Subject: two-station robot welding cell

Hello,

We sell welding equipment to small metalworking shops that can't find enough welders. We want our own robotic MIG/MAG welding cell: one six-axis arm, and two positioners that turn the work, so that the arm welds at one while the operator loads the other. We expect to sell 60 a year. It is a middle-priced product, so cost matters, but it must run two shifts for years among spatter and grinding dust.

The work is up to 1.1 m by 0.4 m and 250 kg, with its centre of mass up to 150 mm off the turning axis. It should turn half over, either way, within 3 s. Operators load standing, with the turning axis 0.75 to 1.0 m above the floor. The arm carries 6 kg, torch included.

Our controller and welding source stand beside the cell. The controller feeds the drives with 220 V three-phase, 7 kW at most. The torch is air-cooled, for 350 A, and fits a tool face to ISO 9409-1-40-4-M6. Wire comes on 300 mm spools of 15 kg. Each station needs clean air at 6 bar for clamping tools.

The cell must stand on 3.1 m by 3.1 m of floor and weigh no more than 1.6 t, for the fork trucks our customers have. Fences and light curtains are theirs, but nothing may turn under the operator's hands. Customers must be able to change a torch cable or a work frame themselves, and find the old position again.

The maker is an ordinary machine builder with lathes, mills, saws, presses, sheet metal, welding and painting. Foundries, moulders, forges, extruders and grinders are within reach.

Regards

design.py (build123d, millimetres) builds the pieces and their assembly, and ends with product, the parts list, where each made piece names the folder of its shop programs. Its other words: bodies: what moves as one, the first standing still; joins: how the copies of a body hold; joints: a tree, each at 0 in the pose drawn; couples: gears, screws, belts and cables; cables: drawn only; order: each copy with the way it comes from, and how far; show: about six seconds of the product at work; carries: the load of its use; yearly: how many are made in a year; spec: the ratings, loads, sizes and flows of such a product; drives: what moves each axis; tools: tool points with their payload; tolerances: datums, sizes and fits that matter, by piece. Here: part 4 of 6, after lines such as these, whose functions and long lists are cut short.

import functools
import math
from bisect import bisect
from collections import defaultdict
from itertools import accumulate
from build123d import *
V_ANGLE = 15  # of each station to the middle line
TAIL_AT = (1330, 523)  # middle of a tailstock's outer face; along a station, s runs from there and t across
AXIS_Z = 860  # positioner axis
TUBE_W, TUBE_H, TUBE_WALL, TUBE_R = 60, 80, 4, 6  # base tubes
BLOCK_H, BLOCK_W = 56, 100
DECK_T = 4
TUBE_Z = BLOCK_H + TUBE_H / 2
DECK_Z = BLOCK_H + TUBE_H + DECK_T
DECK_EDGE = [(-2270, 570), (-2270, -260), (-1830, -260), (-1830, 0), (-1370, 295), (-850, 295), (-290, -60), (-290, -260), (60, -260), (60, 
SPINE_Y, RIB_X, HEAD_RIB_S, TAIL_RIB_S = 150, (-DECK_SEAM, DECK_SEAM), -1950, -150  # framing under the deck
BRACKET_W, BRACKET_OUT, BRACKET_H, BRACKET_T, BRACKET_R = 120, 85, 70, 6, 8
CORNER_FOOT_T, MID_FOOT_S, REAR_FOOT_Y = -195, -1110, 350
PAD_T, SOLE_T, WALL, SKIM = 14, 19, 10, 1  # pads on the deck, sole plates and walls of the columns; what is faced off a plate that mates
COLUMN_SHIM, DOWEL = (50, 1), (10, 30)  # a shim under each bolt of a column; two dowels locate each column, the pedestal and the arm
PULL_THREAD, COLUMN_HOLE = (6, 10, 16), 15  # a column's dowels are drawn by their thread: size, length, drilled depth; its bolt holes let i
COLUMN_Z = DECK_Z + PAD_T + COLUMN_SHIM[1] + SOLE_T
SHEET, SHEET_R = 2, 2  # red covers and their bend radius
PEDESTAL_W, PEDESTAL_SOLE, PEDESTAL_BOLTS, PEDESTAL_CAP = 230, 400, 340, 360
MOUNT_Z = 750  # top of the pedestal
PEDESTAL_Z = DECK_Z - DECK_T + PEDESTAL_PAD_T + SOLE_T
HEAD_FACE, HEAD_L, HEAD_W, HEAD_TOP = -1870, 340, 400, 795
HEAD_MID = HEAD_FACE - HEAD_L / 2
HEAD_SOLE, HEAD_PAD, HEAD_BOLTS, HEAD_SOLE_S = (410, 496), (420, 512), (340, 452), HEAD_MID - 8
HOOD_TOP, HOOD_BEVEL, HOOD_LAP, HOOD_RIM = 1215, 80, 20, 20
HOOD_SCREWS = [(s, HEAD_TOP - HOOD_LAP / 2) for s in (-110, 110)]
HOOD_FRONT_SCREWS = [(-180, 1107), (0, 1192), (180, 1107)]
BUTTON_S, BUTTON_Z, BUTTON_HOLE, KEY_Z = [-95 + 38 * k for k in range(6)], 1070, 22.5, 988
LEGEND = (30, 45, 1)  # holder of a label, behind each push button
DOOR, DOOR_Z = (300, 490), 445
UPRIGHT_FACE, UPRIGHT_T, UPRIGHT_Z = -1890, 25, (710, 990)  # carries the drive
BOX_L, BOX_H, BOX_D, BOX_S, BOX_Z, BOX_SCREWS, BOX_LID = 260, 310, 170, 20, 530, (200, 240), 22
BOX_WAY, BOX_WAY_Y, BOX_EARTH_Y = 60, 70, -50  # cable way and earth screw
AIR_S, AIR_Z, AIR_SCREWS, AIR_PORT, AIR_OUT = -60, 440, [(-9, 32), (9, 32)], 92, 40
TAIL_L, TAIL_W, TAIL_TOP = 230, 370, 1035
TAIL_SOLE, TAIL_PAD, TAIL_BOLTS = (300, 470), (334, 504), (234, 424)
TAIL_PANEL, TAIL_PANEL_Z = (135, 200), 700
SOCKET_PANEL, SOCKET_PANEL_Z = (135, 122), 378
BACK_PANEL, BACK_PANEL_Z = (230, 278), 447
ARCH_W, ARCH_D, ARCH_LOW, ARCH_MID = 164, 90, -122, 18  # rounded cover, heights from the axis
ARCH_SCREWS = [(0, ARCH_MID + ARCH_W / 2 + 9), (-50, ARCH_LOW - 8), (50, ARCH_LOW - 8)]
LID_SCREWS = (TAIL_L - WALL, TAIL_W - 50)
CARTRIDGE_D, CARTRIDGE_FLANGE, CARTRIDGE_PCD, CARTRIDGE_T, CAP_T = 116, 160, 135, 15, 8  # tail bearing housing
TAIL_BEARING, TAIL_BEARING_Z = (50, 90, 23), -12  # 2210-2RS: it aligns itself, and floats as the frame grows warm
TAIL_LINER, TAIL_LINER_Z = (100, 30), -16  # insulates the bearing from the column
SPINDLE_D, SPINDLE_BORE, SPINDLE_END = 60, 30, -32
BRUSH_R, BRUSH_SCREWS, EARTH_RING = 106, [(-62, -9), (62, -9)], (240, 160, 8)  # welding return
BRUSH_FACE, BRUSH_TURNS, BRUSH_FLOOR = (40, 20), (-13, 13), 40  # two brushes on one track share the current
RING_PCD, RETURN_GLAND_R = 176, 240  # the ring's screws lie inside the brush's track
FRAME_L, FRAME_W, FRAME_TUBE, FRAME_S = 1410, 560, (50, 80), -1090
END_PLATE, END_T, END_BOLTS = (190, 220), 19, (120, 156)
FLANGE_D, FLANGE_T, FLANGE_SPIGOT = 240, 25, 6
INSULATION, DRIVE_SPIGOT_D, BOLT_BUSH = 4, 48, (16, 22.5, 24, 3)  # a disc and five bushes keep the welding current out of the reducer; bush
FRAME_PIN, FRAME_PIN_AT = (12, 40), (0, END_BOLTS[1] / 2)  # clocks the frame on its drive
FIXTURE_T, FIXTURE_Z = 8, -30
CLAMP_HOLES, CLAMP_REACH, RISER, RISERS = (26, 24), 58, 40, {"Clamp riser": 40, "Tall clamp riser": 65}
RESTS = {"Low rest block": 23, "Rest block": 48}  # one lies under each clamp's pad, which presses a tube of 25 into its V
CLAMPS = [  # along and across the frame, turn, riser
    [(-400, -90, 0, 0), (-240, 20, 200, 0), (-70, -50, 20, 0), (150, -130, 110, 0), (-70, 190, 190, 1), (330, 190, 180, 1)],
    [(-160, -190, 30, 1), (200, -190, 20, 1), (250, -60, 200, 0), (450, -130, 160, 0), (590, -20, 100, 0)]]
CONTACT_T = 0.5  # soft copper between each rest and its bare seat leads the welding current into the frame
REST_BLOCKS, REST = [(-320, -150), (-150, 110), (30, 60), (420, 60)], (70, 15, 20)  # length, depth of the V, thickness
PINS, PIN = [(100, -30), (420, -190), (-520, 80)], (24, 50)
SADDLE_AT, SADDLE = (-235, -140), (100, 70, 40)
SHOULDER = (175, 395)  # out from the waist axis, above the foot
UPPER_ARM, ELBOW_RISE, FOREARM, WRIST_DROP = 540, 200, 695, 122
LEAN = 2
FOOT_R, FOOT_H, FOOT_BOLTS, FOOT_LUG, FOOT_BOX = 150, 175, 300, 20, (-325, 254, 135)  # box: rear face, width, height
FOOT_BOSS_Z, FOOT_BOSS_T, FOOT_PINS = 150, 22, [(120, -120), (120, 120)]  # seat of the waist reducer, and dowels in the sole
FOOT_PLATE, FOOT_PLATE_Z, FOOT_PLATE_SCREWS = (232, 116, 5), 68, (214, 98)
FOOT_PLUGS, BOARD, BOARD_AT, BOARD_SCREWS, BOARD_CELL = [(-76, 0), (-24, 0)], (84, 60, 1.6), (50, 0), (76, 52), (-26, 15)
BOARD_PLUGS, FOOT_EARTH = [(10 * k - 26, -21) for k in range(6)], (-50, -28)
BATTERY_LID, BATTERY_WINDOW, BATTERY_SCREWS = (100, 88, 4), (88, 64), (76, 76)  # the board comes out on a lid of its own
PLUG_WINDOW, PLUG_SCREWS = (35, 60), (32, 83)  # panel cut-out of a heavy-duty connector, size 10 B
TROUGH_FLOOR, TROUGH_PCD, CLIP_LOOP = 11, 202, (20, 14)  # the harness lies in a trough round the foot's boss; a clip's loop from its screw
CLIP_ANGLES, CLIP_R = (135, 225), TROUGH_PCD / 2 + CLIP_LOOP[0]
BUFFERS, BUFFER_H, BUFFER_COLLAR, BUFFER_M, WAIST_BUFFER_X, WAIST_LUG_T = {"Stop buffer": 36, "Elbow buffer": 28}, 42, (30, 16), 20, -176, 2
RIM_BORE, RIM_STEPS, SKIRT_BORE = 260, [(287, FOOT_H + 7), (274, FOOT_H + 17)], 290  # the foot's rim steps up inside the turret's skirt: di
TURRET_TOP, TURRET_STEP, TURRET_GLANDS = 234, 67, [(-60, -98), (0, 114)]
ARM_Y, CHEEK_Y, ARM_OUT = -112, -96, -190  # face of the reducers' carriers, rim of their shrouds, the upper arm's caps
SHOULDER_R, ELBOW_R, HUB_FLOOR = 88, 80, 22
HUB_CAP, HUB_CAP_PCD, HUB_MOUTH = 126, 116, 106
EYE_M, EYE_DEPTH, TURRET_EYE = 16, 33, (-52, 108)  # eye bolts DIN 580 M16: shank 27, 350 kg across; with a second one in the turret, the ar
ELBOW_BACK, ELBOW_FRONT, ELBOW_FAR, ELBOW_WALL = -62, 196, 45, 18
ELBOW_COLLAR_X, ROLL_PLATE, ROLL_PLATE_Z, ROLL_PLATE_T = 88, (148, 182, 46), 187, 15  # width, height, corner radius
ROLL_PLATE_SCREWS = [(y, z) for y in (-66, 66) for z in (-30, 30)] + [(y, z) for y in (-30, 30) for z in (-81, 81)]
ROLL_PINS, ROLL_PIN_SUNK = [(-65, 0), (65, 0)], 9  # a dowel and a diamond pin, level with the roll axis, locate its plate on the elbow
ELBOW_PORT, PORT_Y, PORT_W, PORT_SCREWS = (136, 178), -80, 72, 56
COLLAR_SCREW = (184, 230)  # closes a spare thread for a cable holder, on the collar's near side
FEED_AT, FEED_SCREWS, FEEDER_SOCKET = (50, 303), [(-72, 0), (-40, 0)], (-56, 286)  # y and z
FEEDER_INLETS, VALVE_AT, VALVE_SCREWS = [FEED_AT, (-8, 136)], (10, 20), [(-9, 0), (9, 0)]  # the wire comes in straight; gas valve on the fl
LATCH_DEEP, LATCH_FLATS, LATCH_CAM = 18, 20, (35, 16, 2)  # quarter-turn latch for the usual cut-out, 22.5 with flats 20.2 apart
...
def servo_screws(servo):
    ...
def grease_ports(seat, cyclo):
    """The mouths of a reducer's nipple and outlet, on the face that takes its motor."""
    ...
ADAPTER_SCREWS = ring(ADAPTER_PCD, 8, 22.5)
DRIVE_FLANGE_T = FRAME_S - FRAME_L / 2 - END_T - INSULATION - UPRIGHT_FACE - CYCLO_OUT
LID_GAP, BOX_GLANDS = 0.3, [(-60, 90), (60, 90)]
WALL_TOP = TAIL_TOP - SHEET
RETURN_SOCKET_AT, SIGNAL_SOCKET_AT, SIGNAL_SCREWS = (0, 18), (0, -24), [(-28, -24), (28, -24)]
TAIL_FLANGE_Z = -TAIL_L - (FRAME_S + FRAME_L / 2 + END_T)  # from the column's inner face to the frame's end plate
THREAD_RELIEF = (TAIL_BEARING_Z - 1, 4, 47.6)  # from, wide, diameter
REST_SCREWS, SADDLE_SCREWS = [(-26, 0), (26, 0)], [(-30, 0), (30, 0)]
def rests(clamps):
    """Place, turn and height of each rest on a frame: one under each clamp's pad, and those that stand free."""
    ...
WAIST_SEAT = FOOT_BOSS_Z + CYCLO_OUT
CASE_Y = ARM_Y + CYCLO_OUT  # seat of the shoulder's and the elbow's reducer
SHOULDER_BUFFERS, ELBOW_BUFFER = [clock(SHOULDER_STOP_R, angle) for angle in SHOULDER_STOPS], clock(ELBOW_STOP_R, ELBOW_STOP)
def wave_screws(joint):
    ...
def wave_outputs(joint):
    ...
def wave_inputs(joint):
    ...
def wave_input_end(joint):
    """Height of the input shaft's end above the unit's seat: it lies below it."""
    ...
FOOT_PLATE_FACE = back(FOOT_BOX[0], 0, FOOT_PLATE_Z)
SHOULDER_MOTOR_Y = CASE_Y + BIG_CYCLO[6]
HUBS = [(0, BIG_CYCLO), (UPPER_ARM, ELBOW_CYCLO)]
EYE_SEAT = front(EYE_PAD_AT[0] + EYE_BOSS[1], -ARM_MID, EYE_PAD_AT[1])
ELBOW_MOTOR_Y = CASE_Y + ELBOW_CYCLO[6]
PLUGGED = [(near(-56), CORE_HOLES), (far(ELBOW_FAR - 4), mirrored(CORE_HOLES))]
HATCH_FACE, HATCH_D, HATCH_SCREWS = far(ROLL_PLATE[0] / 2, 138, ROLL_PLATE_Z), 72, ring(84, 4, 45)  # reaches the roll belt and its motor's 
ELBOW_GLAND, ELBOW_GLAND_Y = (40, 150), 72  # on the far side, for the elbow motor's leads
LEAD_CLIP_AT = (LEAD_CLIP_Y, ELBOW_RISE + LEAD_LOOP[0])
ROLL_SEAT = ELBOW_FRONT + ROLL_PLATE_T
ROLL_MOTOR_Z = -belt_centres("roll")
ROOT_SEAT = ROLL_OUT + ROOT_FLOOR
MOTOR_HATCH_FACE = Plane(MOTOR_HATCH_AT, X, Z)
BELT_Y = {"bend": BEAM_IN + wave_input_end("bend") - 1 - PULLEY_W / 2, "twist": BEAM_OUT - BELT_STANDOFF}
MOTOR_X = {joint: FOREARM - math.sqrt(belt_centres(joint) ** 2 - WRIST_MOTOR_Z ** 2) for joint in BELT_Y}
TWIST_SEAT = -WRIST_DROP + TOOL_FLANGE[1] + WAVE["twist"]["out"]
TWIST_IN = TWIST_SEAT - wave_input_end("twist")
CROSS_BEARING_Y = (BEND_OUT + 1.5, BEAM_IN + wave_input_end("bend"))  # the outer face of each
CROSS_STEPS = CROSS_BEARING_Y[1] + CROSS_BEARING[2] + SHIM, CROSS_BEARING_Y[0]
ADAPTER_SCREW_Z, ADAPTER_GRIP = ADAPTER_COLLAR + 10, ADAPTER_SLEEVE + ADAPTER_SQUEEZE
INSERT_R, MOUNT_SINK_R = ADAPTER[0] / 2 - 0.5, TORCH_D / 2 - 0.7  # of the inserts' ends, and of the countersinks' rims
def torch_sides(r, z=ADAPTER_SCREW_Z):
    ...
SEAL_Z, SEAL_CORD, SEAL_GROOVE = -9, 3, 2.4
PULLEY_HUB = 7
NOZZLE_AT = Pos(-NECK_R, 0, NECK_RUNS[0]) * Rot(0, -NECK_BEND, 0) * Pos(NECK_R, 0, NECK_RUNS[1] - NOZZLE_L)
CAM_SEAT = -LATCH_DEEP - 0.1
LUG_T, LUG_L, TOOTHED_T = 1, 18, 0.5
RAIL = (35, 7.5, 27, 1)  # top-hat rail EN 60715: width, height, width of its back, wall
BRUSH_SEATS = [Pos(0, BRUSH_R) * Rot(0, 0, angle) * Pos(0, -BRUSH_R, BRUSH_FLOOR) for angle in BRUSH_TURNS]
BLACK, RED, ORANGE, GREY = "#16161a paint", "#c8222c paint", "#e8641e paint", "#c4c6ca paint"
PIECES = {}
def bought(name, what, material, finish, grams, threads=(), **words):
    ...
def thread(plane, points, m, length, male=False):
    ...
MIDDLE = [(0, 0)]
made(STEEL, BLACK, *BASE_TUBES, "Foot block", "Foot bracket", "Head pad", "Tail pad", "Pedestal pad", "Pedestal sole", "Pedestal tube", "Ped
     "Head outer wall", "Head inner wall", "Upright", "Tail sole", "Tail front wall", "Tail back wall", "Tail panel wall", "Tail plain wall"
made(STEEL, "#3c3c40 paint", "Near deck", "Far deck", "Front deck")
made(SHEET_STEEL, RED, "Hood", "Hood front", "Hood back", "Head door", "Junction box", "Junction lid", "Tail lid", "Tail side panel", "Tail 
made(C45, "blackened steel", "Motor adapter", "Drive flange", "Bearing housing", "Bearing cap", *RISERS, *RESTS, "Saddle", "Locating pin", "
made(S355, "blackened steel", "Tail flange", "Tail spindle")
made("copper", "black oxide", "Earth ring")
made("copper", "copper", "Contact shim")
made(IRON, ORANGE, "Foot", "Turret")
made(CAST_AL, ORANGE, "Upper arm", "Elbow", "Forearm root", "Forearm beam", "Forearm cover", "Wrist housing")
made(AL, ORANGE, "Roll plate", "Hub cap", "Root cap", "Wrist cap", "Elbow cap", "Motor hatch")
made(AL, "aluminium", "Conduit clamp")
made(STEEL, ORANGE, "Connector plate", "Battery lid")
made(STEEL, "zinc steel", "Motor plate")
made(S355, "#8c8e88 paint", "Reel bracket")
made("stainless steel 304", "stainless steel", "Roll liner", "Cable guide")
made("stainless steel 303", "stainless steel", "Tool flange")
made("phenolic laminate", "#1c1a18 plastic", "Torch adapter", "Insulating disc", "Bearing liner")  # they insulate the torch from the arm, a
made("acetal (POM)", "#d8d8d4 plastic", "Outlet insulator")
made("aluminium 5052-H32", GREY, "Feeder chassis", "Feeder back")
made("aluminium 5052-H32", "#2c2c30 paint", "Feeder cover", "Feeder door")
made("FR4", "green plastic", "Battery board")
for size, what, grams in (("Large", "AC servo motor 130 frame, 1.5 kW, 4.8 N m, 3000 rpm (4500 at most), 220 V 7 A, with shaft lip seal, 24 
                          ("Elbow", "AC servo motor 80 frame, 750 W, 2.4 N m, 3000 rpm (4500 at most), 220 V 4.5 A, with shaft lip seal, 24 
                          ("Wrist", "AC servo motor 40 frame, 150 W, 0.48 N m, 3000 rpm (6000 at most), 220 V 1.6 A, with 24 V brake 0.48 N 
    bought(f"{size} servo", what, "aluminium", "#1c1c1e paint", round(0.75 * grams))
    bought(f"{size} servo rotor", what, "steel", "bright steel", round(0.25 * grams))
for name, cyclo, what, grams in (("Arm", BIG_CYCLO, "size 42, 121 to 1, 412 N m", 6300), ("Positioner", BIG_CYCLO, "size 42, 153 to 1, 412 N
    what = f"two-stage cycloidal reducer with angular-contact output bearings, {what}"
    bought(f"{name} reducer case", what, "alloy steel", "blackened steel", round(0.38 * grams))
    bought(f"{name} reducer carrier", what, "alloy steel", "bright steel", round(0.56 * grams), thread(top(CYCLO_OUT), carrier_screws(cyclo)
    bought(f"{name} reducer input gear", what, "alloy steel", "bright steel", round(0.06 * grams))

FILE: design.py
for joint, what, grams in (("roll", "25, 80 to 1, 63 N m", (1428, 420, 200)), ("bend", "17, 80 to 1, 22 N m", (680, 200, 120)), ("twist", "20, 50 to 1, 25 N m", (938, 276, 120))):
    what, name, u = f"strain wave reducer with crossed roller bearing, hollow unit {what}", f"{joint.title()} reducer", WAVE[joint]
    bought(f"{name} housing", what, "alloy steel", ORANGE if joint == "twist" else "grey steel", grams[0])
    bought(f"{name} output", what, "bearing steel", "bright steel", grams[1], thread(top(u["out"]), wave_outputs(joint), u["out_m"], 2.5 * u["out_m"]))
    bought(f"{name} input", what, "alloy steel", "bright steel", grams[2], thread(under(wave_input_end(joint)), wave_inputs(joint), 3, 5.5))
    bought(f"{joint.title()} belt", f"timing belt HTD 5M, 5 mm pitch, {BELT_W} wide, {BELTS[joint][1]} teeth", "rubber", "black rubber", round(0.18 * BELTS[joint][1]))
    bought(f"{joint.title()} pulley", f"timing pulley HTD 5M, {BELTS[joint][0]} teeth, bored to centre on the {joint} drive's shaft", "aluminium", "aluminium", 38)
bought("Motor pulley", f"timing pulley HTD 5M, {SMALL_TEETH} teeth, bore 8 with keyway", "aluminium", "aluminium", 34, thread(far(9, 0, -(PULLEY_W + PULLEY_HUB) / 2), MIDDLE, 3, 5))
bought("Mitre pinion", f"hardened and ground spiral bevel gear, right hand, module {MITRE_MODULE}, {MITRE_TEETH} teeth, bore 10 with flat", "case-hardened steel", "blackened steel", 90)
bought("Mitre wheel", f"hardened and ground spiral bevel gear, left hand, module {MITRE_MODULE}, {MITRE_TEETH} teeth, bore 22", "case-hardened steel", "blackened steel", 70)
for name, what, grams in (("Cross bearing", "ball bearing 6800-2RS, 10 x 19 x 5", 6), ("Guide bearing", "ball bearing 6704-2RS, 20 x 27 x 4", 6),
                          ("Tail bearing", "self-aligning ball bearing 2210-2RS, 50 x 90 x 23, sealed and greased for life", 570)):
    bought(f"{name} inner", what, "bearing steel", "bright steel", 0.35 * grams)
    bought(f"{name} outer", what, "bearing steel", "bright steel", 0.65 * grams)
bought("Lock nut", "slotted lock nut KM 10, M50 x 1.5, with locking insert", "steel", "blackened steel", 140, thread(top(11), MIDDLE, 50, 11))
PIECES["Tail spindle"]["threads"] = thread(top(THREAD_RELIEF[0]), MIDDLE, 50, THREAD_RELIEF[0] - SPINDLE_END, True)
bought("Large O-ring", "O-ring 125.2 x 3, NBR", "rubber NBR", "black rubber", 4)
bought("Small O-ring", "O-ring 115.2 x 3, NBR", "rubber NBR", "black rubber", 3)
for size, servo in (("Large", BIG_SERVO), ("Elbow", ELBOW_SERVO)):
    bought(f"{size} motor seal", f"O-ring {servo[2]} x {FACE_CORD}, NBR", "rubber NBR", "black rubber", 1)
for (name, d), finish, grams in zip(BUFFERS.items(), ("#c8501c plastic", "black rubber"), (215, 205)):
    bought(name, f"hardened stop pin M20 x 1.5 with collar, core 20 in a polyurethane sleeve, {d} x {BUFFER_H}", "alloy steel", finish, grams, thread(top(0), MIDDLE, BUFFER_M, BUFFER_M, True))
bought("Waist seal", "V-ring seal V-275L for a shaft of 274, fitted 8 wide, NBR", "rubber NBR", "black rubber", 35)
bought("Thread plug", "domed screw plug M16 with hexagon socket", "PA6", "#e8641e plastic", 3, thread(top(0), MIDDLE, EYE_M, 10, True))
bought("Grease nipple", "grease nipple DIN 71412 A, M6", "steel", "zinc steel", 3, thread(top(0), MIDDLE, NIPPLE_M, 5.5, True))
bought("Grease plug", "hexagon socket sealing plug M8, 8 long, with a sealing coat", "steel", "zinc steel", 2.5, thread(top(0), MIDDLE, OUTLET_M, 8, True))
bought("Diamond pin", "hardened diamond locating pin, shank 10 m6 x 19, head 9.98 x 11", "alloy steel", "bright steel", 15)
bought("Small diamond pin", "hardened diamond locating pin, shank 6 m6 x 9, head 5.98 x 7", "alloy steel", "bright steel", 3)
bought("Pull dowel", "hardened dowel with pulling thread ISO 8735, 10 m6 x 30, tapped M6", "alloy steel", "bright steel", 15, thread(top(DOWEL[1]), MIDDLE, *PULL_THREAD[:2]))
bought("Column shim", "slotted machine shim 50 x 50, slot 13, picked about 1 thick", "stainless steel 304", "stainless steel", 16)
bought("Insulating bush", "flanged insulating bush for M12, 16 x 22.5, glass-epoxy G10", "FR4", "#8a9a6a plastic", 5)
bought("Lid gasket", "self-adhesive closed-cell EPDM foam strip 10 x 4.5", "foam", "black rubber", 7)
bought("Motor standoff", "hexagon standoff M4 x 40, male and female", "steel", "zinc steel", 12, thread(top(0), MIDDLE, 4, 8, True) + thread(top(40), MIDDLE, 4, 10))
bought("Board standoff", "hexagon standoff M3 x 10, male and female", "brass", "brass", 2, thread(top(0), MIDDLE, 3, 4, True) + thread(top(10), MIDDLE, 3, 7.5))
bought("Gear shim", f"shim ring 10 x 13 x {SHIM}", "spring steel", "bright steel", 0.2)
bought("Screw sleeve", "hardened headed sleeve (compression limiter) 6.4 x 8 x 11, head 12 x 1", "alloy steel", "zinc steel", 2.2)
bought("End washer", "large washer ISO 7093 M4", "steel", "zinc steel", 1)
bought("Large washer", "large washer ISO 7093 M6", "steel", "zinc steel", 2.8)
bought("Thread insert", "solid steel thread insert, M8 outside and M5 inside, 10 long", "steel", "zinc steel", 2, thread(top(0), MIDDLE, INSERT[0], INSERT[2], True) + thread(top(0), MIDDLE, *INSERT[1:]))
bought("Torch coupling", "rotary coupling 350 A on the end of the ready-made torch cable: sprung contact band, gas seals and two sensor rings in an insulating case", "PA6-GF30", "black plastic", 110)
TORCH = "air-cooled robot MIG torch 350 A for a hollow wrist, with plug-in stem and collision sensor, 24 V contact"
bought("Torch stem", TORCH, "copper", "#1c1a18 plastic", 290)
bought("Torch mount", TORCH, "aluminium", "#161618 plastic", 1500)
bought("Torch neck", TORCH, "brass", "#2a2624 paint", 300)
bought("Gas nozzle", TORCH, "copper", "#8a6a50 paint", 60)
bought("Contact tip", TORCH, "copper", "copper", 35)
bought("Feed drive", "four-roll wire feed drive, 24 V 80 W, with encoder and torch connector, on an insulating face plate", "aluminium", "aluminium", 2900, thread(top(0), FEED_SCREWS, 6, 12))
for name, grams in (("Fixed hinge leaf", 37), ("Moving hinge leaf", 30)):
    bought(name, "piano hinge 32 x 1, 180 long, steel, holes every 60", "steel", "zinc steel", grams)
LATCH = "quarter-turn latch with wing knob, housing M22 x 18, cam 35, with a detent at both ends of its turn"
bought("Latch housing", LATCH, "zinc", "black plastic", 30, thread(top(0), MIDDLE, 22, LATCH_DEEP, True))
bought("Latch knob", LATCH, "zinc", "black plastic", 30, thread(under(CAM_SEAT - LATCH_CAM[2]), MIDDLE, 4, 10))
bought("Latch cam", LATCH, "steel", "zinc steel", 12)
bought("Door strip", "self-adhesive closed-cell EPDM foam strip 10 x 1.5", "foam", "black rubber", 0.4)
REEL = "wire spool D300, 15 kg of 1.0 mm wire, on a hub with friction brake"
bought("Reel hub", REEL, "PA6", "black plastic", 450, thread(under(0), mirrored(ring(44, 3, 90)), 6, 11))
bought("Wire reel", REEL, "steel", "#3a3c40 plastic", 15700)
bought("Wire guide", "wire liner inlet block", "aluminium", "aluminium", 150, thread(under(0), GUIDE_SCREWS, 5, 12))
for name, what, finish, grams, m, length in (("Push button", "push button 22 mm, 1 NO, 24 V", "#202420 plastic", 45, 22, 20), ("Stop button", "emergency stop button 22 mm, 2 NC, 24 V", "#b01818 plastic", 60, 22, 20),
                                             ("Key switch", "key switch 22 mm, 2 NC with positive opening, key comes out when off, 24 V", "chrome", 70, 22, 20), ("Cable gland", "cable gland M22 x 1.5", "black plastic", 15, 22, 10), ("Welding socket", "insulated welding cable socket 50-70, 400 A", "black plastic", 110, 32, 20),
                                             ("Conduit gland", "conduit gland M32 x 1.5", "black plastic", 40, 32, 10)):
    bought(name, what, "PA6", finish, grams, thread(top(0), MIDDLE, m, length, True))
bought("Legend holder", "legend plate holder 30 x 45 for a 22 mm button", "PA6", "black plastic", 2)
bought("Panel nut", "panel nut M22 x 1.5", "brass", "zinc steel", 8, thread(top(5), MIDDLE, 22, 5))
bought("Socket nut", "panel nut M32 x 1.5", "brass", "zinc steel", 14, thread(top(5), MIDDLE, 32, 5))
bought("Power socket", "heavy-duty connector 10 B with hood, modular insert with pins, keyed, 6 poles 40 A, 20 poles 16 A and earth, 400 V", "aluminium", "grey paint", 420)
bought("Harness socket", "heavy-duty connector 10 B with shielded hood, insert with sockets, keyed, 42 poles and earth, 10 A 250 V", "aluminium", "grey paint", 380)
bought("Cable grommet", "rubber grommet for a hole of 60 in a wall of 12", "rubber EPDM", "black rubber", 25)
bought("Hole plug", "push-in plug for a hole of 6.5", "rubber EPDM", "#e8641e plastic", 0.3)
bought("Earth lug", "crimp ring terminal M4, 1.5 to 2.5 mm2", "copper", "tin", 1)
bought("Toothed washer", "serrated lock washer DIN 6798 A, M4", "spring steel", "zinc steel", 0.2)
bought("Cable clip", "rubber-lined P-clip 23, for M5", "steel", "zinc steel", 14)
bought("Lead clip", "rubber-lined P-clip 13, for M5", "steel", "zinc steel", 9)
bought("Hose clip", "rubber-lined P-clip 33, for M5", "steel", "zinc steel", 18)
bought("Harness bush", "slit rubber bush for a bore of 22 and a bundle of 13", "rubber EPDM", "black rubber", 4)
bought("Gas valve", "solenoid valve 2/2 for shielding gas, closed at rest, 24 V 4 W, with hose tails", "brass", "black plastic", 110, thread(under(0), VALVE_SCREWS, 4, 7))
bought("Signal socket", "rectangular signal socket, keyed, 10 poles, 24 V", "PA6", "black plastic", 25)
bought("Conduit flange", "conduit elbow 32 with square flange", "aluminium", "aluminium", 140)
bought("Mounting rail", "DIN rail 35 x 7.5", "steel", "zinc steel", 80)
bought("Terminal strip", "strip of 14 two-level terminal blocks, 24 A, with clip-on feet", "PA6", "grey plastic", 240)
bought("Air unit", "air filter, regulator and oiler G1/4, 10 bar, with a self-sealing coupler at its outlet", "aluminium", "#aeb6c4 paint", 750)
BRUSH = "welding return brush set 400 A, two copper-graphite brushes {} x {}, in a sprung twin holder on an insulating base".format(*BRUSH_FACE)
bought("Brush holder", BRUSH, "brass", "#202022 paint", 1800)
bought("Return brush", BRUSH, "copper", "copper", 250)
bought("Toggle clamp", "horizontal toggle clamp, 900 N", "steel", "zinc steel", 130)
bought("Clamp grip", "horizontal toggle clamp, 900 N", "PVC", "#b8202c plastic", 12)

# ---------------------------------------------------------------- where each copy stands, and the order of assembly
PLACES, BODIES, JOINS, ORDER = defaultdict(list), defaultdict(list, base=[]), [], []
DOMED, DOWEL_NAME = "Thread-locked button screw", "Dowel {}x{}".format(*DOWEL)
STANDARD = {"Cap screw": "ISO4762", DOMED: "ISO7380", "Countersunk screw": "ISO10642", "Hex bolt": "ISO4017", "Set screw": "ISO4026", "Nut": "ISO4032", "Washer": "ISO7089", "Dowel": "ISO2338", "Clinch nut": "CLINCH"}
steps = [ORDER]


def spot(frame, plane, x=0, y=0, turn=0):
    return frame * plane.location * Pos(x, y) * Rot(0, 0, turn)


def way_of(place, v=Z):
    return [round(c, 6) for c in (place * Pos(v)).position - place.position]


def point(place, *v):
    return [round(c, 3) for c in (place * Pos(*v)).position]


def stand(name, place, link):
    kind, _, size = name.rpartition(" ")
    if kind in STANDARD:
        PIECES[name] = {"bought": f"{STANDARD[kind]} {size}"}
    PLACES[name].append(place)
    BODIES[link].append(copy := f"{name}-{len(PLACES[name])}")
    return copy


def step(copies, way, travel):
    steps[-1].append({"put": copies, "from": list(way), "travel": travel})


def put(name, place, link, travel=100, way=None):
    """One copy, which comes in along its own z unless a way is given."""
    step([copy := stand(name, place, link)], way or way_of(place), travel)
    return copy


def put_unit(parts, place, travel=100, way=None):
    step(copies := [stand(name, place, link) for name, link in parts], way or way_of(place), travel)
    return copies


def put_each(name, frame, plane, points, link, travel):
    step(copies := [stand(name, spot(frame, plane, x, y), link) for x, y in points], way_of(frame * plane.location), travel)
    return copies


def screws(kind, m, length, frame, plane, points, link, sunk=0):
    # every screw is tightened to torque with thread locker; the arm's caps and covers are bedded on liquid gasket
    return put_each(f"{kind} M{m}x{length}", frame, plane, points, link, length + sunk + 2)


def bolts(m, length, frame, plane, points, link, kind="Hex bolt"):
    put_each(f"Washer M{m}", frame, plane, points, link, 10)
    screws(kind, m, length, frame, plane.offset(WASHERS[m][2]), points, link)


def pin_down(frame, z, bolts, sole, pad):
    """The sole is lined up and bolted; then it is drilled and reamed with its pad for two pull dowels, which go in flush with its top at z."""
    for x, y in dowels(bolts):
        join("press", dowel := stand("Pull dowel", frame * Pos(x, y, z - DOWEL[1]), "base"), sole, pad)
        steps[-1].append({"put": [dowel], "path": [[0, 0, DOWEL[1] + 5], way_of(frame, Y * y / 2)]})


def put_shims(frame, bolts):
    for side in (-1, 1):
        put_each("Column shim", frame * Rot(0, 0, -90 * side), top(DECK_Z + PAD_T), grid(*bolts[::-1])[2:], "base", 10)


def begin():
    """Starts a group that is built aside."""
    steps.append([])


def end(name, way, travel):
    group = steps.pop()
    steps[-1].append({"group": name, "steps": group})
    step([f"@{name}"], way, travel)


def join(how, copy, *others):
    JOINS.extend([copy, other, how] for other in others)


def panel_fitting(name, frame, plane, at, link="base", t=SHEET):
    put_each(name, frame, plane, at, link, 50)
    put_each("Socket nut" if name == "Welding socket" else "Panel nut", frame, flip(plane).offset(t), mirrored(at), link, 45)


def earth_screw(place, length):
    put("Toothed washer", place, "base", 10)  # bites through the paint
    put("Earth lug", place * Pos(0, 0, TOOTHED_T), "base", 10)
    screws(DOMED, 4, length, place, top(TOOTHED_T + LUG_T), MIDDLE, "base")


def cyclo_unit(name, cyclo, place, links, turn=0, travel=70):
    """A cycloidal reducer with its O-ring and the twelve screws of its case. links: of case, carrier and input."""
    begin()
    parts = [stand(f"{name} reducer case", place, links[0]), stand(f"{name} reducer carrier", place * Rot(0, 0, turn), links[1]), stand(f"{name} reducer input gear", place, links[2])]
    step(parts, way_of(place), travel)
    put("Large O-ring" if cyclo is BIG_CYCLO else "Small O-ring", place * Pos(0, 0, SEAL_Z), links[0], 30, way_of(place, -Z))
    end(f"{links[2]} reducer", way_of(place), travel)
    screws("Cap screw", 6, 35, place, top(CYCLO_FLANGE), case_screws(cyclo), links[0])
    return parts


def grease_fittings(frame, seat, cyclo, link):
    """Grease goes in at the nipple, with the outlet's plug out."""
    for name, port in zip(("Grease nipple", "Grease plug"), grease_ports(seat, cyclo)):
        put(name, spot(frame, port), link, 12)


def servo_unit(size, servo, place, link, rotor, length, turn=0, travel=80):
    """A servo motor and its screws; turn sets where its plugs look. Where it closes a reducer's grease room, an O-ring goes in first, and its own lip seal keeps the grease from its brake."""
    if servo is not WRIST_SERVO:
        put(f"{size} motor seal", place * Pos(0, 0, FACE_GROOVE[1] / 2), link, 10, way_of(place, -Z))
    parts = [stand(f"{size} servo", place * Rot(0, 0, turn), link), stand(f"{size} servo rotor", place, rotor)]
    step(parts, way_of(place, -Z), travel)
    screws("Cap screw", servo[8], length, place, under(-servo[9]), mirrored(turn2(servo_screws(servo), turn)), link)
    return parts


def wave_unit(joint, place, links, length):
    name, u = f"{joint.title()} reducer", WAVE[joint]
    parts = put_unit(zip((f"{name} housing", f"{name} output", f"{name} input"), links), place, 60)
    if length:
        screws("Cap screw", u["screw"], length, place, top(u["flange"]), wave_screws(joint), links[0])
    return parts

def belt_motor(joint, place, link, turn):
    """A wrist motor on its slotted plate, with its pulley, built aside; turn sets where its plugs look."""
    begin()
    put("Motor plate", place, link)
    parts = servo_unit("Wrist", WRIST_SERVO, place, link, f"{joint} rotor", 10, turn, 40)
    wheel = put("Motor pulley", hub := place * Pos(0, 0, BELT_STANDOFF), f"{joint} rotor", 30)
    put("Set screw M3x5", spot(hub, far(9, 0, -(PULLEY_W + PULLEY_HUB) / 2)), f"{joint} rotor", 8)
    return [*parts, wheel]


def put_belt(joint, place, link):
    # an endless belt: it is laid over both pulleys with the motor slid in, and tensioned in the motor plate's slots
    steps[-1].append({"put": [copy := stand(f"{joint.title()} belt", place, link)], "in_place": "wound"})
    return copy


UPWARD = [0, 0, 1]
CELL = Location()
STATIONS = [Pos(TAIL_AT[0], -side * TAIL_AT[1]) * Rot(0, 0, side * V_ANGLE) for side in (1, -1)]  # near, far
SIDES = [1, -1]  # along t, toward the robot
OTHER_SIDE = Pos(0, 0, TUBE_Z) * Rot(180, 0, 0) * Pos(0, 0, -TUBE_Z)


def tube_place(name):
    start, angle = BASE_TUBES[name][:2]
    return Pos(*start, TUBE_Z) * Rot(0, 0, angle)


# base: MAG-welded in a jig. No mill takes the weldments: pads, soles and end plates are faced before they are welded.
# On the welded base, a station's two pads are drilled and tapped from one template; its columns are lined up on shims and then pinned
both = lambda name: [put(name, side * tube_place(name), "base", 100, UPWARD) for side in (CELL, OTHER_SIDE)]
rear_tube = put("Rear cross tube", tube_place("Rear cross tube"), "base")
rim = [both(name) for name in RIM_NAMES]
front_tube = put("Front cross tube", tube_place("Front cross tube"), "base")
spines = both("Spine tube")
ribs = {name: both(name) for name in ("Head rib", "Rear rib", "Front rib", "Tail rib")}
spine_ribs = [put("Spine rib", Pos(x, 0) * tube_place("Spine rib"), "base") for x in RIB_X]
for spine_rib in spine_ribs:
    join("weld", spine_rib, *spines)
for k, (station, side) in enumerate(zip(STATIONS, SIDES)):
    chain = [rear_tube, *[pair[k] for pair in rim], front_tube]
    for a, b in zip(chain, chain[1:]):
        join("weld", a, b)
    join("weld", spines[k], rear_tube, front_tube)
    for pair, edge in zip(ribs.values(), (1, 3, 4, 7)):
        join("weld", pair[k], spines[k], rim[edge][k])
    feet = [(station * Pos(DECK_EDGE[8][0], side * CORNER_FOOT_T), rim[8][k], True), (station * Pos(DECK_EDGE[1][0], side * CORNER_FOOT_T) * Rot(0, 0, 180), rim[0][k], True),
            (station * Pos(MID_FOOT_S, side * DECK_EDGE[4][1]) * Rot(0, 0, -90 * side), rim[4][k], False), (Pos(EDGE[0][0], -side * REAR_FOOT_Y) * Rot(0, 0, 180), rear_tube, True)]
    for place, tube, blocked in feet + [(Pos(EDGE[-1][0], 0), front_tube, False)] * k:
        join("weld", bracket := put("Foot bracket", place * Pos(0, 0, BLOCK_H), "base", 30, way_of(place, X)), tube)
        if blocked:
            join("weld", put("Foot block", place * Pos(BRACKET_OUT - BLOCK_W / 2 - 5, 0) * Rot(0, -90, 0), "base", 150, way_of(place, X)), bracket, tube)
pedestal_pad = put("Pedestal pad", Pos(0, 0, DECK_Z - DECK_T), "base")
join("weld", pedestal_pad, *spines, *spine_ribs, *ribs["Rear rib"], *ribs["Front rib"])
decks = [put(name, Pos(0, 0, DECK_Z - DECK_T), "base") for name in ("Near deck", "Far deck", "Front deck")]
for k in range(2):  # the decks are stitched to every tube under them, and their seams are welded
    join("weld", decks[k], rear_tube, *[pair[k] for pair in rim[:5]], spines[k], spine_ribs[0], *[ribs[name][k] for name in ("Head rib", "Rear rib", "Front rib")], decks[k + 1])
    join("weld", decks[2], *[pair[k] for pair in rim[4:]], spines[k], ribs["Front rib"][k], ribs["Tail rib"][k])
join("weld", decks[2], decks[0], front_tube, spine_ribs[1])
head_pads = [put("Head pad", station * Pos(HEAD_SOLE_S, 0, DECK_Z), "base") for station in STATIONS]
tail_pads = [put("Tail pad", station * Pos(-TAIL_L / 2, 0, DECK_Z), "base") for station in STATIONS]
for k in range(2):  # these pads lie over the rim's tubes and a rib
    join("weld", head_pads[k], decks[k])
    join("weld", tail_pads[k], decks[2])

# pedestal
begin()
sole = put("Pedestal sole", Pos(0, 0, PEDESTAL_Z - SOLE_T), "base")
join("weld", put("Pedestal tube", Pos(0, 0, PEDESTAL_Z), "base"), sole, pedestal_cap := put("Pedestal cap", Pos(0, 0, MOUNT_Z - SOLE_T), "base"))
end("pedestal", UPWARD, 100)
bolts(16, 40, CELL, top(PEDESTAL_Z), grid(PEDESTAL_BOLTS, PEDESTAL_BOLTS), "base")
pin_down(CELL, PEDESTAL_Z, (PEDESTAL_BOLTS, PEDESTAL_BOLTS), sole, pedestal_pad)
join("press", pedestal_cap, *[put(name, Pos(*at, MOUNT_Z - SOLE_T), "base", 25) for name, at in zip((DOWEL_NAME, "Diamond pin"), FOOT_PINS)])

STATION_DRIVES, STATION_FRAMES = [], []
for k, (station, side) in enumerate(zip(STATIONS, SIDES)):
    title = ("near", "far")[k]
    link, rotor, along = f"{title} frame", f"{title} rotor", way_of(station, X)
    head = station * Pos(HEAD_MID, 0)
    outer, inner = (near(-HEAD_W / 2), far(HEAD_W / 2))[::side]  # the operator's side, and the robot's
    flat = lambda plane, points: [(s, z * plane.y_dir.Z) for s, z in points]

    # headstock column
    put_shims(station * Pos(HEAD_SOLE_S, 0), HEAD_BOLTS)
    begin()
    sole = head_sole = put("Head sole", station * Pos(HEAD_SOLE_S, 0, COLUMN_Z - SOLE_T), "base")
    walls = [put(name, spot(head, near(y)), "base", 60, UPWARD) for name, y in zip(("Head outer wall", "Head inner wall")[::side], (WALL - HEAD_W / 2, HEAD_W / 2))]
    seat = spot(station, front(UPRIGHT_FACE, 0, AXIS_Z))
    join("weld", put("Upright", seat, "base", 320, UPWARD), *walls)
    join("weld", put("Head front wall", spot(head, front(HEAD_L / 2 - WALL)), "base", 30), sole, *walls)
    join("weld", put("Head back wall", spot(head, back(WALL - HEAD_L / 2)), "base", 30), sole, *walls)
    join("weld", sole, *walls)
    end(f"{title} headstock", UPWARD, 100)
    bolts(12, 35, station, top(COLUMN_Z), grid(*HEAD_BOLTS, HEAD_SOLE_S), "base")
    begin()
    put("Motor adapter", seat, "base")
    grease_fittings(seat, top(0), BIG_CYCLO, "base")
    gearing = cyclo_unit("Positioner", BIG_CYCLO, seat, ("base", link, rotor))
    end(f"{title} drive", way_of(seat, -Z), 80)
    screws("Cap screw", 10, 30, seat, under(-BIG_CYCLO[6]), ADAPTER_SCREWS, "base")
    motor = servo_unit("Large", BIG_SERVO, seat * Pos(0, 0, -BIG_CYCLO[6]), "base", rotor, 25, 90)

    # hood, with its buttons
    begin()
    hood = put("Hood", head * Rot(0, 0, 180 * k) * front(HOOD_RIM - HEAD_L / 2).location, "base")
    join("weld", hood, plate := put("Hood front", inside_front := spot(head, back(HEAD_L / 2)), "base", 30, along), put("Hood back", spot(head, front(-HEAD_L / 2)), "base", 30, way_of(station, -X)))
    join("press", plate, *put_each("Clinch nut M4", inside_front, top(SHEET), HOOD_FRONT_SCREWS, "base", 10))
    screws(DOMED, 4, 6, inside_front, under(0), mirrored(HOOD_FRONT_SCREWS), "base")
    skin = outer.offset(SHEET + 0.3)
    upright = lambda plane, s, z: spot(head, Plane(plane.from_local_coords((s, z * plane.y_dir.Z, 0)), X * plane.y_dir.Z, plane.z_dir))
    step([stand("Legend holder", upright(skin, s, BUTTON_Z), "base") for s in BUTTON_S[1:]], way_of(spot(head, skin)), 10)
    panel_fitting("Push button", head, skin.offset(LEGEND[2]), flat(outer, [(s, BUTTON_Z) for s in BUTTON_S[1:]]), t=SHEET + LEGEND[2])
    panel_fitting("Stop button", head, skin, flat(outer, [(BUTTON_S[0], BUTTON_Z)]))
    panel_fitting("Key switch", head, skin, flat(outer, [(side * BUTTON_S[0], KEY_Z)]))
    end(f"{title} hood", UPWARD, 450)
    for plane in (outer, inner):
        screws(DOMED, 5, 10, head, plane.offset(SHEET + 0.3), flat(plane, HOOD_SCREWS), "base")
    put("Head door", door := spot(head, front(HEAD_L / 2, 0, DOOR_Z)), "base", 20)
    screws(DOMED, 5, 10, door, top(SHEET), panel_screws(DOOR), "base")
    put("Air unit", air := upright(outer, AIR_S, AIR_Z), "base", 20)
    screws(DOMED, 5, 10, air, top(3), AIR_SCREWS, "base")
    shell = put("Junction box", box := upright(inner, BOX_S, BOX_Z), "base", 20)
    for plane in (far(SHEET - BOX_H / 2, 0, BOX_D - 10), near(BOX_H / 2 - SHEET, 0, BOX_D - 10)):
        join("press", put("Clinch nut M4", spot(box, plane), "base", 10), shell)
    put("Cable grommet", box * Pos(0, BOX_WAY_Y, SHEET), "base", 30)
    earth_screw(box * Pos(0, BOX_EARTH_Y, SHEET), 10)
    begin()
    join("clamp", put("Mounting rail", rail := box * Pos(0, -BOX_SCREWS[1] / 2, SHEET), "base"), put("Terminal strip", rail, "base", 210, way_of(box, X)))
    end(f"{title} terminals", way_of(box), 200)
    screws("Cap screw", 6, 12, box, top(SHEET + RAIL[3]), grid(*BOX_SCREWS)[::2], "base")
    screws("Cap screw", 6, 12, box, top(SHEET), grid(*BOX_SCREWS)[1::2], "base")
    put_each("Cable gland", box, near(-BOX_H / 2), BOX_GLANDS, "base", 20)
    put_each("Panel nut", box, far(SHEET - BOX_H / 2), mirrored(BOX_GLANDS), "base", 20)
    steps[-1][-1] = {"put": steps[-1][-1]["put"], "path": [[0, 0, 20], [BOX_D * c for c in way_of(box)]]}
    begin()
    join("glue", put("Junction lid", lid := spot(box, under(BOX_D + SHEET + SHEET_R + 1)), "base"), put("Lid gasket", lid * Pos(0, 0, SHEET), "base", 30))
    screws(DOMED, 4, 10, lid, under(0, 0, BOX_EARTH_Y), MIDDLE, "base")
    for name, z in (("Toothed washer", 0), ("Earth lug", TOOTHED_T), ("Nut M4", TOOTHED_T + LUG_T)):
        put(name, lid * Pos(0, BOX_EARTH_Y, SHEET + z), "base", 12)
    end(f"{title} lid", way_of(box), 40)
    for plane in (near(-BOX_H / 2, 0, BOX_D - 10), far(BOX_H / 2, 0, BOX_D - 10)):
        screws(DOMED, 4, 8, box, plane.offset(SHEET + LID_GAP), MIDDLE, "base")
    drive_flange = put("Drive flange", hub := seat * Pos(0, 0, CYCLO_OUT), link, 20)
    screws("Cap screw", 12, 35, hub, top(DRIVE_FLANGE_T - 13), carrier_screws(BIG_CYCLO), link)
    join("press", drive_flange, put("Dowel {}x{}".format(*FRAME_PIN), hub * Pos(*FRAME_PIN_AT, DRIVE_FLANGE_T + INSULATION + END_T - FRAME_PIN[1]), link, 25))
    put("Insulating disc", hub * Pos(0, 0, DRIVE_FLANGE_T), link, 30)

    # fixture frame
    frame = station * Pos(FRAME_S, 0, AXIS_Z)
    begin()
    a, b = (FRAME_L - FRAME_TUBE[0]) / 2, (FRAME_W - FRAME_TUBE[0]) / 2
    tubes = [put(("Frame side", "Frame end")[i % 2], frame * Pos(x, y) * Rot(0, 0, 90 * i), link) for i, (x, y) in enumerate(((-a, -b), (a, -b), (a, b), (-a, b)))]
    for i, tube in enumerate(tubes):
        join("weld", tube, tubes[i - 1])
    join("weld", put("Fixture plate", frame * Pos(0, 0, FIXTURE_Z), link), *tubes)
    for i, (x, y) in enumerate(((-1, -1), (1, -1), (1, 1), (-1, 1))):
        join("weld", put("Frame gusset", frame * Pos(x * (FRAME_L / 2 - TUBE_R), y * (FRAME_W / 2 - TUBE_R), FRAME_TUBE[1] / 2) * Rot(0, 0, 90 * i), link, 20), tubes[i], tubes[i - 1])
    # the end plates are welded on last, bolted to the two flanges of a jig that lie in line
    join("weld", put("End plate", spot(frame, front(FRAME_L / 2)), link, 20), tubes[1])
    join("weld", plate := put("Drive end plate", spot(frame, back(-FRAME_L / 2)), link, 20), tubes[3])
    join("press", plate, *put_each("Insulating bush", frame, front(-FRAME_L / 2), [FRAME_PIN_AT], link, 30))
    deck, underside = top(FIXTURE_Z + FIXTURE_T), under(FIXTURE_Z)
    for x, y, angle, tall in rests(CLAMPS[k]):
        name, high = list(RESTS.items())[tall]
        put("Contact shim", place := spot(frame, deck, x, y, angle), link, 80)
        put(name, spot(place, near(REST[2] / 2, 0, CONTACT_T)), link, 80, UPWARD)
        screws("Cap screw", 6, high + 7, place, top(high), REST_SCREWS, link)
    for x, y, angle, tall in CLAMPS[k]:
        name, high = list(RISERS.items())[tall]
        put(name, place := spot(frame, deck, x, y, angle), link, 80)
        put_unit((("Toggle clamp", link), ("Clamp grip", link)), place * Pos(0, 0, high), 80)
        screws("Cap screw", 5, high + 10, place, top(high + 2.5), grid(*CLAMP_HOLES), link)
    put("Saddle", spot(frame, deck, *SADDLE_AT, 90) * near(SADDLE[2] / 2).location, link, 80, UPWARD)
    put_each("Locating pin", frame, deck, PINS, link, 80)
    screws("Cap screw", 8, 20, frame, underside, mirrored(PINS + turn2(SADDLE_SCREWS, 90, *SADDLE_AT)), link)
    end(link, along, 30)
    put_each("Insulating bush", frame, front(-FRAME_L / 2), grid(*END_BOLTS), link, 30)
    bolts(12, 50, frame, front(BOLT_BUSH[3] - FRAME_L / 2), grid(*END_BOLTS), link)

    # tailstock
    tail, face = station * Pos(-TAIL_L / 2, 0), spot(station, back(-TAIL_L, 0, AXIS_Z))
    put_shims(tail, TAIL_BOLTS)
    begin()
    sole = put("Tail sole", tail * Pos(0, 0, COLUMN_Z - SOLE_T), "base")
    walls = [put("Tail front wall", spot(tail, back(WALL - TAIL_L / 2)), "base", 30, UPWARD), put("Tail back wall", spot(tail, front(TAIL_L / 2 - WALL)), "base", 30, UPWARD)]
    join("weld", put("Tail panel wall", spot(tail, near(WALL - TAIL_W / 2)), "base", 30), sole, *walls)
    join("weld", put("Tail plain wall", spot(tail, near(TAIL_W / 2)), "base", 30, way_of(tail, Y)), sole, *walls)
    join("weld", sole, *walls)
    holder = face * Pos(0, -BRUSH_R)
    step([stand("Brush holder", holder, "base"), *[stand("Return brush", holder * pocket, "base") for pocket in BRUSH_SEATS]], way_of(holder), 20)
    screws("Cap screw", 6, 20, holder, top(10), BRUSH_SCREWS, "base")
    put("Conduit gland", face * Pos(0, -RETURN_GLAND_R), "base", 20)
    begin()
    spindle, inward = put("Tail spindle", face, link), way_of(face, -Z)
    join("weld", put("Tail flange", disc := face * Pos(0, 0, TAIL_FLANGE_Z - FLANGE_T), link, 40), spindle)
    put("Earth ring", disc * Pos(0, 0, -EARTH_RING[2]), link, 200, inward)
    screws("Cap screw", 6, 25, disc, top(FLANGE_T - 7), ring(RING_PCD, 4), link)
    put("Bearing cap", face * Pos(0, 0, CARTRIDGE_T), "base", 130, inward)
    rings = put_unit((("Tail bearing inner", link), ("Tail bearing outer", "base")), face * Pos(0, 0, TAIL_BEARING_Z), 50, inward)
    join("press", spindle, rings[0])
    put("Lock nut", spot(face, under(TAIL_BEARING_Z)), link, 30)
    begin()
    join("glue", put("Bearing housing", face, "base"), put("Bearing liner", face * Pos(0, 0, TAIL_LINER_Z), "base", 40))  # retaining compound
    end(f"{title} bearing housing", inward, 60)
    end(f"{title} spindle", way_of(face), 110)
    screws("Cap screw", 8, 35, face, top(CARTRIDGE_T + CAP_T), ring(CARTRIDGE_PCD, 6), "base")
    end(f"{title} tailstock", along, 420)
    bolts(12, 35, tail, top(COLUMN_Z), grid(*TAIL_BOLTS), "base")
    screws("Hex bolt", 12, 40, frame, back(FRAME_L / 2), grid(*END_BOLTS), link)
    # Both columns are shifted and shimmed until the frame turns freely, and only then pinned. To change a frame, the tailstock's dowels are drawn and it slides back.
    pin_down(station * Pos(HEAD_SOLE_S, 0), COLUMN_Z, HEAD_BOLTS, head_sole, head_pads[k])
    pin_down(tail, COLUMN_Z, TAIL_BOLTS, sole, tail_pads[k])
    put("Tail lid", tail * Pos(0, 0, WALL_TOP), "base", 20)
    screws(DOMED, 5, 10, tail, top(TAIL_TOP), grid(*LID_SCREWS), "base")
    for name, size, plane in (("Tail side panel", TAIL_PANEL, near(-TAIL_W / 2, 0, TAIL_PANEL_Z)), ("Tail back panel", BACK_PANEL, front(TAIL_L / 2, 0, BACK_PANEL_Z))):
        put(name, panel := spot(tail, plane), "base", 20)
        screws(DOMED, 5, 10, panel, top(SHEET), panel_screws(size), "base")
    begin()
    sheet = put("Socket panel", panel := spot(tail, near(-TAIL_W / 2, 0, SOCKET_PANEL_Z)), "base")
    join("press", sheet, *put_each("Clinch nut M4", panel, under(0), mirrored(SIGNAL_SCREWS), "base", 10))
    panel_fitting("Welding socket", panel, top(SHEET), [RETURN_SOCKET_AT])
    put("Signal socket", panel * Pos(*SIGNAL_SOCKET_AT, SHEET), "base", 30)
    screws(DOMED, 4, 8, panel, top(SHEET + 3), SIGNAL_SCREWS, "base")
    end(f"{title} socket panel", way_of(panel), 40)
    screws(DOMED, 5, 10, panel, top(SHEET), panel_screws(SOCKET_PANEL), "base")
    begin()
    rim_plate = put("Cover rim", cover := spot(station, front(0, 0, AXIS_Z)), "base")
    join("weld", put("Cover band", cover * Pos(0, 0, SHEET), "base", 20), rim_plate, put("Cover face", cover * Pos(0, 0, ARCH_D - SHEET), "base", 20))
    end(f"{title} tail cover", along, 20)
    screws(DOMED, 5, 10, cover, top(SHEET), ARCH_SCREWS, "base")
    STATION_DRIVES.append((title, seat, motor, gearing))
    STATION_FRAMES.append((head, box, lid, air, face, panel))

FOOT_AT = Pos(0, 0, MOUNT_Z)
UPPER_AT = FOOT_AT * Pos(SHOULDER[0], 0, SHOULDER[1]) * Rot(0, -LEAN, 0)
ELBOW_AT = UPPER_AT * Pos(0, 0, UPPER_ARM) * Rot(0, LEAN, 0)
FORE_AT = ELBOW_AT * Pos(0, 0, ELBOW_RISE)
WRIST_AT = FORE_AT * Pos(FOREARM, 0, 0)
NEARWARD, FARWARD, FORWARD, BACKWARD, DOWNWARD = [0, -1, 0], [0, 1, 0], [1, 0, 0], [-1, 0, 0], [0, 0, -1]

# foot and turret
begin()
join("press", put("Foot", FOOT_AT, "base"), put("Waist seal", FOOT_AT * Pos(0, 0, RIM_STEPS[0][1]), "base", 20))
for angle in CLIP_ANGLES:
    put("Cable clip", clip := FOOT_AT * Rot(0, 0, angle) * Pos(CLIP_R, 0, TROUGH_FLOOR), "base", FOOT_H)
    screws(DOMED, 5, 10, clip, top(2), MIDDLE, "base")
put("Stop buffer", FOOT_AT * Pos(WAIST_BUFFER_X, 0, FOOT_BOX[2]), "base", 20)
begin()
put("Turret", FOOT_AT, "turret")
for seat in (under(WAIST_SEAT), near(CASE_Y, *SHOULDER)):
    grease_fittings(FOOT_AT, seat, BIG_CYCLO, "turret")
waist_gearing = cyclo_unit("Arm", BIG_CYCLO, spot(FOOT_AT, under(WAIST_SEAT)), ("turret", "base", "waist rotor"))
end("turret", UPWARD, 100)
screws("Cap screw", 12, 40, FOOT_AT, under(FOOT_BOSS_Z - FOOT_BOSS_T), carrier_screws(BIG_CYCLO), "base")
end("foot and turret", UPWARD, 50)
bolts(16, 40, FOOT_AT, top(FOOT_LUG), grid(FOOT_BOLTS, FOOT_BOLTS), "base")
begin()
put("Connector plate", rear := spot(FOOT_AT, FOOT_PLATE_FACE), "base")
for name, at in zip(("Power socket", "Harness socket"), FOOT_PLUGS):  # pins in one and sockets in the other: the plugs can't be swapped
    put(name, rear * Pos(*at, FOOT_PLATE[2]), "base", 30)
screws(DOMED, 4, 8, rear, top(FOOT_PLATE[2] + 4), [p for at in FOOT_PLUGS for p in grid(*PLUG_SCREWS, *at)], "base")
earth_screw(foot_lug := spot(rear, under(0, *FOOT_EARTH), turn=-90), 6)
end("connector plate", BACKWARD, 50)
screws(DOMED, 5, 12, rear, top(FOOT_PLATE[2]), grid(*FOOT_PLATE_SCREWS), "base")
begin()
put("Battery lid", battery_lid := rear * Pos(*BOARD_AT, FOOT_PLATE[2]), "base")
put_each("Board standoff", battery_lid, under(0), grid(*BOARD_SCREWS), "base", 10)
put("Battery board", board_at := spot(battery_lid, under(-10)), "base", 10)
screws(DOMED, 3, 6, board_at, top(BOARD[2]), grid(*BOARD_SCREWS), "base")
end("battery lid", BACKWARD, 50)
screws(DOMED, 4, 8, battery_lid, top(BATTERY_LID[2]), grid(*BATTERY_SCREWS), "base")
waist_motor = servo_unit("Large", BIG_SERVO, spot(FOOT_AT, under(TURRET_TOP)), "turret", "waist rotor", 35, -90)
put_each("Conduit gland", FOOT_AT, top(TURRET_TOP), TURRET_GLANDS, "turret", 20)
put("Thread plug", spot(FOOT_AT, top(TURRET_TOP, *TURRET_EYE)), "turret", 15)

# shoulder and upper arm
shoulder_gearing = cyclo_unit("Arm", BIG_CYCLO, spot(FOOT_AT, near(CASE_Y, *SHOULDER)), ("turret", "upper arm", "shoulder rotor"), LEAN)
shoulder_motor = servo_unit("Large", BIG_SERVO, spot(FOOT_AT, near(SHOULDER_MOTOR_Y, *SHOULDER)), "turret", "shoulder rotor", 25, -90)
put_each("Stop buffer", FOOT_AT, near(CHEEK_Y, *SHOULDER), SHOULDER_BUFFERS, "turret", 20)
put("Upper arm", UPPER_AT, "upper arm", 40, NEARWARD)
put("Thread plug", spot(UPPER_AT, EYE_SEAT), "upper arm", 15)
# on hardened washers, six M12 10.9 at 55 kN hold 1,980 N m by friction; the reducer gives 1,029 at most
bolts(12, 45, UPPER_AT, near(ARM_Y - HUB_FLOOR), carrier_screws(BIG_CYCLO), "upper arm", "Cap screw")

# elbow, with the roll drive on its plate
begin()
elbow = put("Elbow", ELBOW_AT, "elbow")
for face, points in PLUGGED:
    join("press", elbow, *put_each("Hole plug", ELBOW_AT, face, points, "elbow", 10))
for name, at in zip(("Dowel 6x16", "Small diamond pin"), ROLL_PINS):
    join("press", elbow, put(name, spot(FORE_AT, front(ELBOW_FRONT - ROLL_PIN_SUNK), *at, 90), "elbow", 20))
put("Lead clip", lead_clip := spot(ELBOW_AT, front(ELBOW_BACK + ELBOW_WALL, *LEAD_CLIP_AT), turn=90), "elbow", 250)
screws(DOMED, 5, 12, lead_clip, top(2), MIDDLE, "elbow", 240)
grease_fittings(ELBOW_AT, near(CASE_Y), ELBOW_CYCLO, "elbow")
elbow_gearing = cyclo_unit("Elbow", ELBOW_CYCLO, spot(ELBOW_AT, near(CASE_Y)), ("elbow", "upper arm", "elbow rotor"), LEAN)
elbow_motor = servo_unit("Elbow", ELBOW_SERVO, spot(ELBOW_AT, near(ELBOW_MOTOR_Y)), "elbow", "elbow rotor", 16, 90, 100)
put("Elbow buffer", spot(ELBOW_AT, near(CHEEK_Y, *ELBOW_BUFFER)), "elbow", 20)
put("Cable gland", spot(ELBOW_AT, far(ELBOW_GLAND_Y, *ELBOW_GLAND)), "elbow", 20)
end("elbow", FARWARD, 40)
bolts(10, 40, UPPER_AT, near(ARM_Y - HUB_FLOOR, 0, UPPER_ARM), carrier_screws(ELBOW_CYCLO), "upper arm", "Cap screw")
for z, _ in HUBS:
    put("Hub cap", cap := spot(UPPER_AT, near(ARM_OUT, 0, z)), "upper arm", 20)
    screws(DOMED, 4, 12, cap, top(3), ring(HUB_CAP_PCD, 4, 45), "upper arm")
begin()
put("Roll plate", roll_at := spot(FORE_AT, front(ROLL_SEAT)), "elbow")
roll_gearing = wave_unit("roll", roll_at, ("elbow", "forearm", "roll input"), 16)
roll_pulley = put("Roll pulley", wheel := spot(roll_at, under(wave_input_end("roll") - PULLEY_W / 2)), "roll input", 20)
screws("Cap screw", 3, 16, wheel, top(PULLEY_W / 2), wave_inputs("roll"), "roll input")
roll_motor_at = spot(roll_at, top(wave_input_end("roll") - PULLEY_W / 2 - BELT_STANDOFF), 0, ROLL_MOTOR_Z, 90)
put_each("Motor standoff", roll_at, under(-ROLL_PLATE_T), mirrored(turn2(MOTOR_PLATE_SCREWS, 90, 0, ROLL_MOTOR_Z)), "elbow", 20)
roll_motor = belt_motor("roll", roll_motor_at, "elbow", 180)
end("roll motor", BACKWARD, 60)
screws("Cap screw", 4, 12, roll_motor_at, under(0), MOTOR_PLATE_SCREWS, "elbow")
roll_belt = put_belt("roll", roll_motor_at * Pos(0, 0, BELT_STANDOFF), "elbow")
end("roll drive", FORWARD, 170)

screws("Cap screw", 6, 20, ELBOW_AT, front(ROLL_SEAT - 6.5, 0, ROLL_PLATE_Z), ROLL_PLATE_SCREWS, "elbow")
put("Elbow cap", cap := spot(ELBOW_AT, HATCH_FACE), "elbow", 20)
screws(DOMED, 4, 10, cap, top(3), HATCH_SCREWS, "elbow")
screws(DOMED, 4, 6, ELBOW_AT, near(-ROLL_PLATE[0] / 2), [COLLAR_SCREW], "elbow")
put("Conduit flange", port := spot(ELBOW_AT, near(PORT_Y, *ELBOW_PORT)), "elbow", 20)
screws("Cap screw", 5, 14, port, top(5), grid(PORT_SCREWS, PORT_SCREWS), "elbow")

# forearm
begin()
root = put("Forearm root", FORE_AT, "forearm")
join("glue", liner := put("Roll liner", spot(FORE_AT, back(ROOT_SEAT)), "forearm", 100), root)  # retaining compound
end("forearm root", FORWARD, 100)
screws("Cap screw", 4, 20, FORE_AT, front(ROOT_SEAT), wave_outputs("roll"), "forearm")
join("press", liner, put("Harness bush", spot(FORE_AT, front(ROOT_SEAT)), "forearm", 70))
put("Root cap", cap := spot(FORE_AT, front(ROOT_FRONT)), "forearm", 20)
screws(DOMED, 4, 10, cap, top(3), ROOT_CAP_SCREWS, "forearm")
join("press", root, *put_each("Dowel 6x16", FORE_AT, near(BEAM_IN + 8), BEAM_PINS, "forearm", 20))
begin()
put("Forearm beam", FORE_AT, "forearm")
bend_at = spot(WRIST_AT, far(BEAM_IN))
bend_gearing = wave_unit("bend", bend_at, ("forearm", "wrist", "bend input"), 14)

# wrist
begin()
wrist = put("Wrist housing", WRIST_AT, "wrist")
cross_rings = put_unit((("Cross bearing inner", "cross shaft"), ("Cross bearing outer", "wrist")), spot(WRIST_AT, far(CROSS_BEARING_Y[0])), 30, NEARWARD)
join("press", cross_rings[1], wrist)
end("wrist housing", FARWARD, 20)
screws("Cap screw", 3, 14, WRIST_AT, far(WRIST_FLOOR), wave_outputs("bend"), "wrist")
put("Cross shaft", cross_at := spot(WRIST_AT, far(0)), "cross shaft", 110, NEARWARD)
put("Gear shim", cross_at * Pos(0, 0, CROSS_BEARING_Y[0] + CROSS_BEARING[2]), "cross shaft", 80)
pinion = put("Mitre pinion", cross_at, "cross shaft", 80)
put("End washer", cross_at * Pos(0, 0, -MITRE_FRONT), "cross shaft", 60)
screws(DOMED, 4, 10, cross_at, top(1 - MITRE_FRONT), MIDDLE, "cross shaft")
put("Gear shim", cross_at * Pos(0, 0, CROSS_STEPS[0] - SHIM), "cross shaft", 40, NEARWARD)
cross_rings = put_unit((("Cross bearing inner", "cross shaft"), ("Cross bearing outer", "bend input")), cross_at * Pos(0, 0, CROSS_BEARING_Y[1]), 40, NEARWARD)
join("glue", cross_rings[1], bend_gearing[2])  # retaining compound
bend_pulley = put("Bend pulley", wheel := spot(WRIST_AT, near(BELT_Y["bend"])), "bend input", 40)
screws("Cap screw", 3, 12, wheel, top(PULLEY_W / 2 - 5), wave_inputs("bend"), "bend input")
begin()
twist_at = spot(WRIST_AT, under(TWIST_SEAT))
twist_gearing = wave_unit("twist", twist_at, ("wrist", "flange", "twist input"), 0)
put("Gear sleeve", WRIST_AT * Pos(0, 0, TWIST_IN), "twist input", 20)
mitre_wheel = put("Mitre wheel", WRIST_AT, "twist input", 20)
screws("Cap screw", 3, 40, WRIST_AT, top(-MITRE_FRONT - 2.5), wave_inputs("twist"), "twist input")
end("twist drive", DOWNWARD, 90)
steps[-1][-1] |= {"lead": 275, "at": point(WRIST_AT)}  # it is turned into mesh along the teeth's spiral
screws("Cap screw", 3, 14, twist_at, top(WAVE["twist"]["flange"]), wave_screws("twist"), "wrist")
join("glue", put("Cable guide", wrist_top := WRIST_AT * Pos(0, 0, WRIST_TOP), "wrist", 170), wrist)  # retaining compound
# the gears' room is filled a third with gear grease through this cap; sealed bearings close it at the cross shaft and under the cable guide
put("Wrist cap", cap := spot(WRIST_AT, far(WRIST_FAR)), "wrist", 20)
screws(DOMED, 3, 6, cap, top(2), ring(WRIST_CAP_PCD, 4, 45), "wrist")
end("beam and wrist", NEARWARD, 20)
screws("Cap screw", 6, 25, FORE_AT, near(BEAM_IN - 13), BEAM_SCREWS, "forearm")
belt_drives = {}
for joint, y in BELT_Y.items():
    if joint == "twist":
        twist_pulley = put("Twist pulley", wheel := spot(WRIST_AT, near(y)), "cross shaft", 30)
        put("End washer", wheel * Pos(0, 0, 2), "cross shaft", 10)
        screws(DOMED, 4, 10, wheel, top(3), MIDDLE, "cross shaft")
    place = spot(FORE_AT, near(y + BELT_STANDOFF, MOTOR_X[joint], WRIST_MOTOR_Z))
    motor = belt_motor(joint, place, "forearm", 90)
    end(f"{joint} motor", NEARWARD, 130)
    screws("Cap screw", 4, 10, place, top(MOTOR_PLATE[2]), MOTOR_PLATE_SCREWS, "forearm")
    slope = heading((MOTOR_X[joint], WRIST_MOTOR_Z), (FOREARM, 0))
    belt_drives[joint] = (place, motor, put_belt(joint, place * Pos(0, 0, BELT_STANDOFF) * Rot(0, 0, slope), "forearm"))
put("Forearm cover", FORE_AT, "forearm", 40, NEARWARD)
screws("Cap screw", 4, 16, FORE_AT, near(COVER_RIM + 4), COVER_SCREWS, "forearm")
put("Motor hatch", cap := spot(FORE_AT, MOTOR_HATCH_FACE), "forearm", 20)
screws(DOMED, 4, 8, cap, top(3), grid(*MOTOR_HATCH_SCREWS), "forearm")

# tool flange and torch
begin()
tool_flange = put("Tool flange", tool_at := spot(WRIST_AT, under(-WRIST_DROP)), "flange")
rings = put_unit((("Guide bearing inner", "wrist"), ("Guide bearing outer", "flange")), spot(tool_at, under(-TOOL_RECESS_DEPTH)), 20)
join("glue", rings[1], tool_flange)  # retaining compound
end("tool flange", DOWNWARD, 20)
screws("Cap screw", 4, 14, tool_at, top(-5), wave_outputs("twist"), "flange", 5)
begin()
join("press", put("Torch adapter", tool_at, "flange"), put("Dowel 6x12", tool_at * Pos(TOOL_PCD / 2, 0, -6), "flange", 20, UPWARD), put("Dowel 6x16", tool_at * Pos(*ADAPTER_KEY, ADAPTER[1] - 10), "flange", 20))
for plane in torch_sides(INSERT_R):
    put("Thread insert", spot(tool_at, plane), "flange", 20)
end("torch adapter", DOWNWARD, 20)
put_each("Screw sleeve", tool_at, top(ADAPTER_GRIP), ring(TOOL_PCD, 4, 45), "flange", 30)
screws("Cap screw", 6, 20, tool_at, top(ADAPTER_GRIP + SLEEVE_HEAD[1]), ring(TOOL_PCD, 4, 45), "flange", ADAPTER[1] - ADAPTER_SLEEVE)
neck_at = tool_at * Pos(0, 0, TORCH_L)
torch = {"Torch mount": tool_at, "Torch stem": tool_at, "Torch neck": neck_at, "Gas nozzle": neck_at * NOZZLE_AT, "Contact tip": neck_at * NOZZLE_AT}
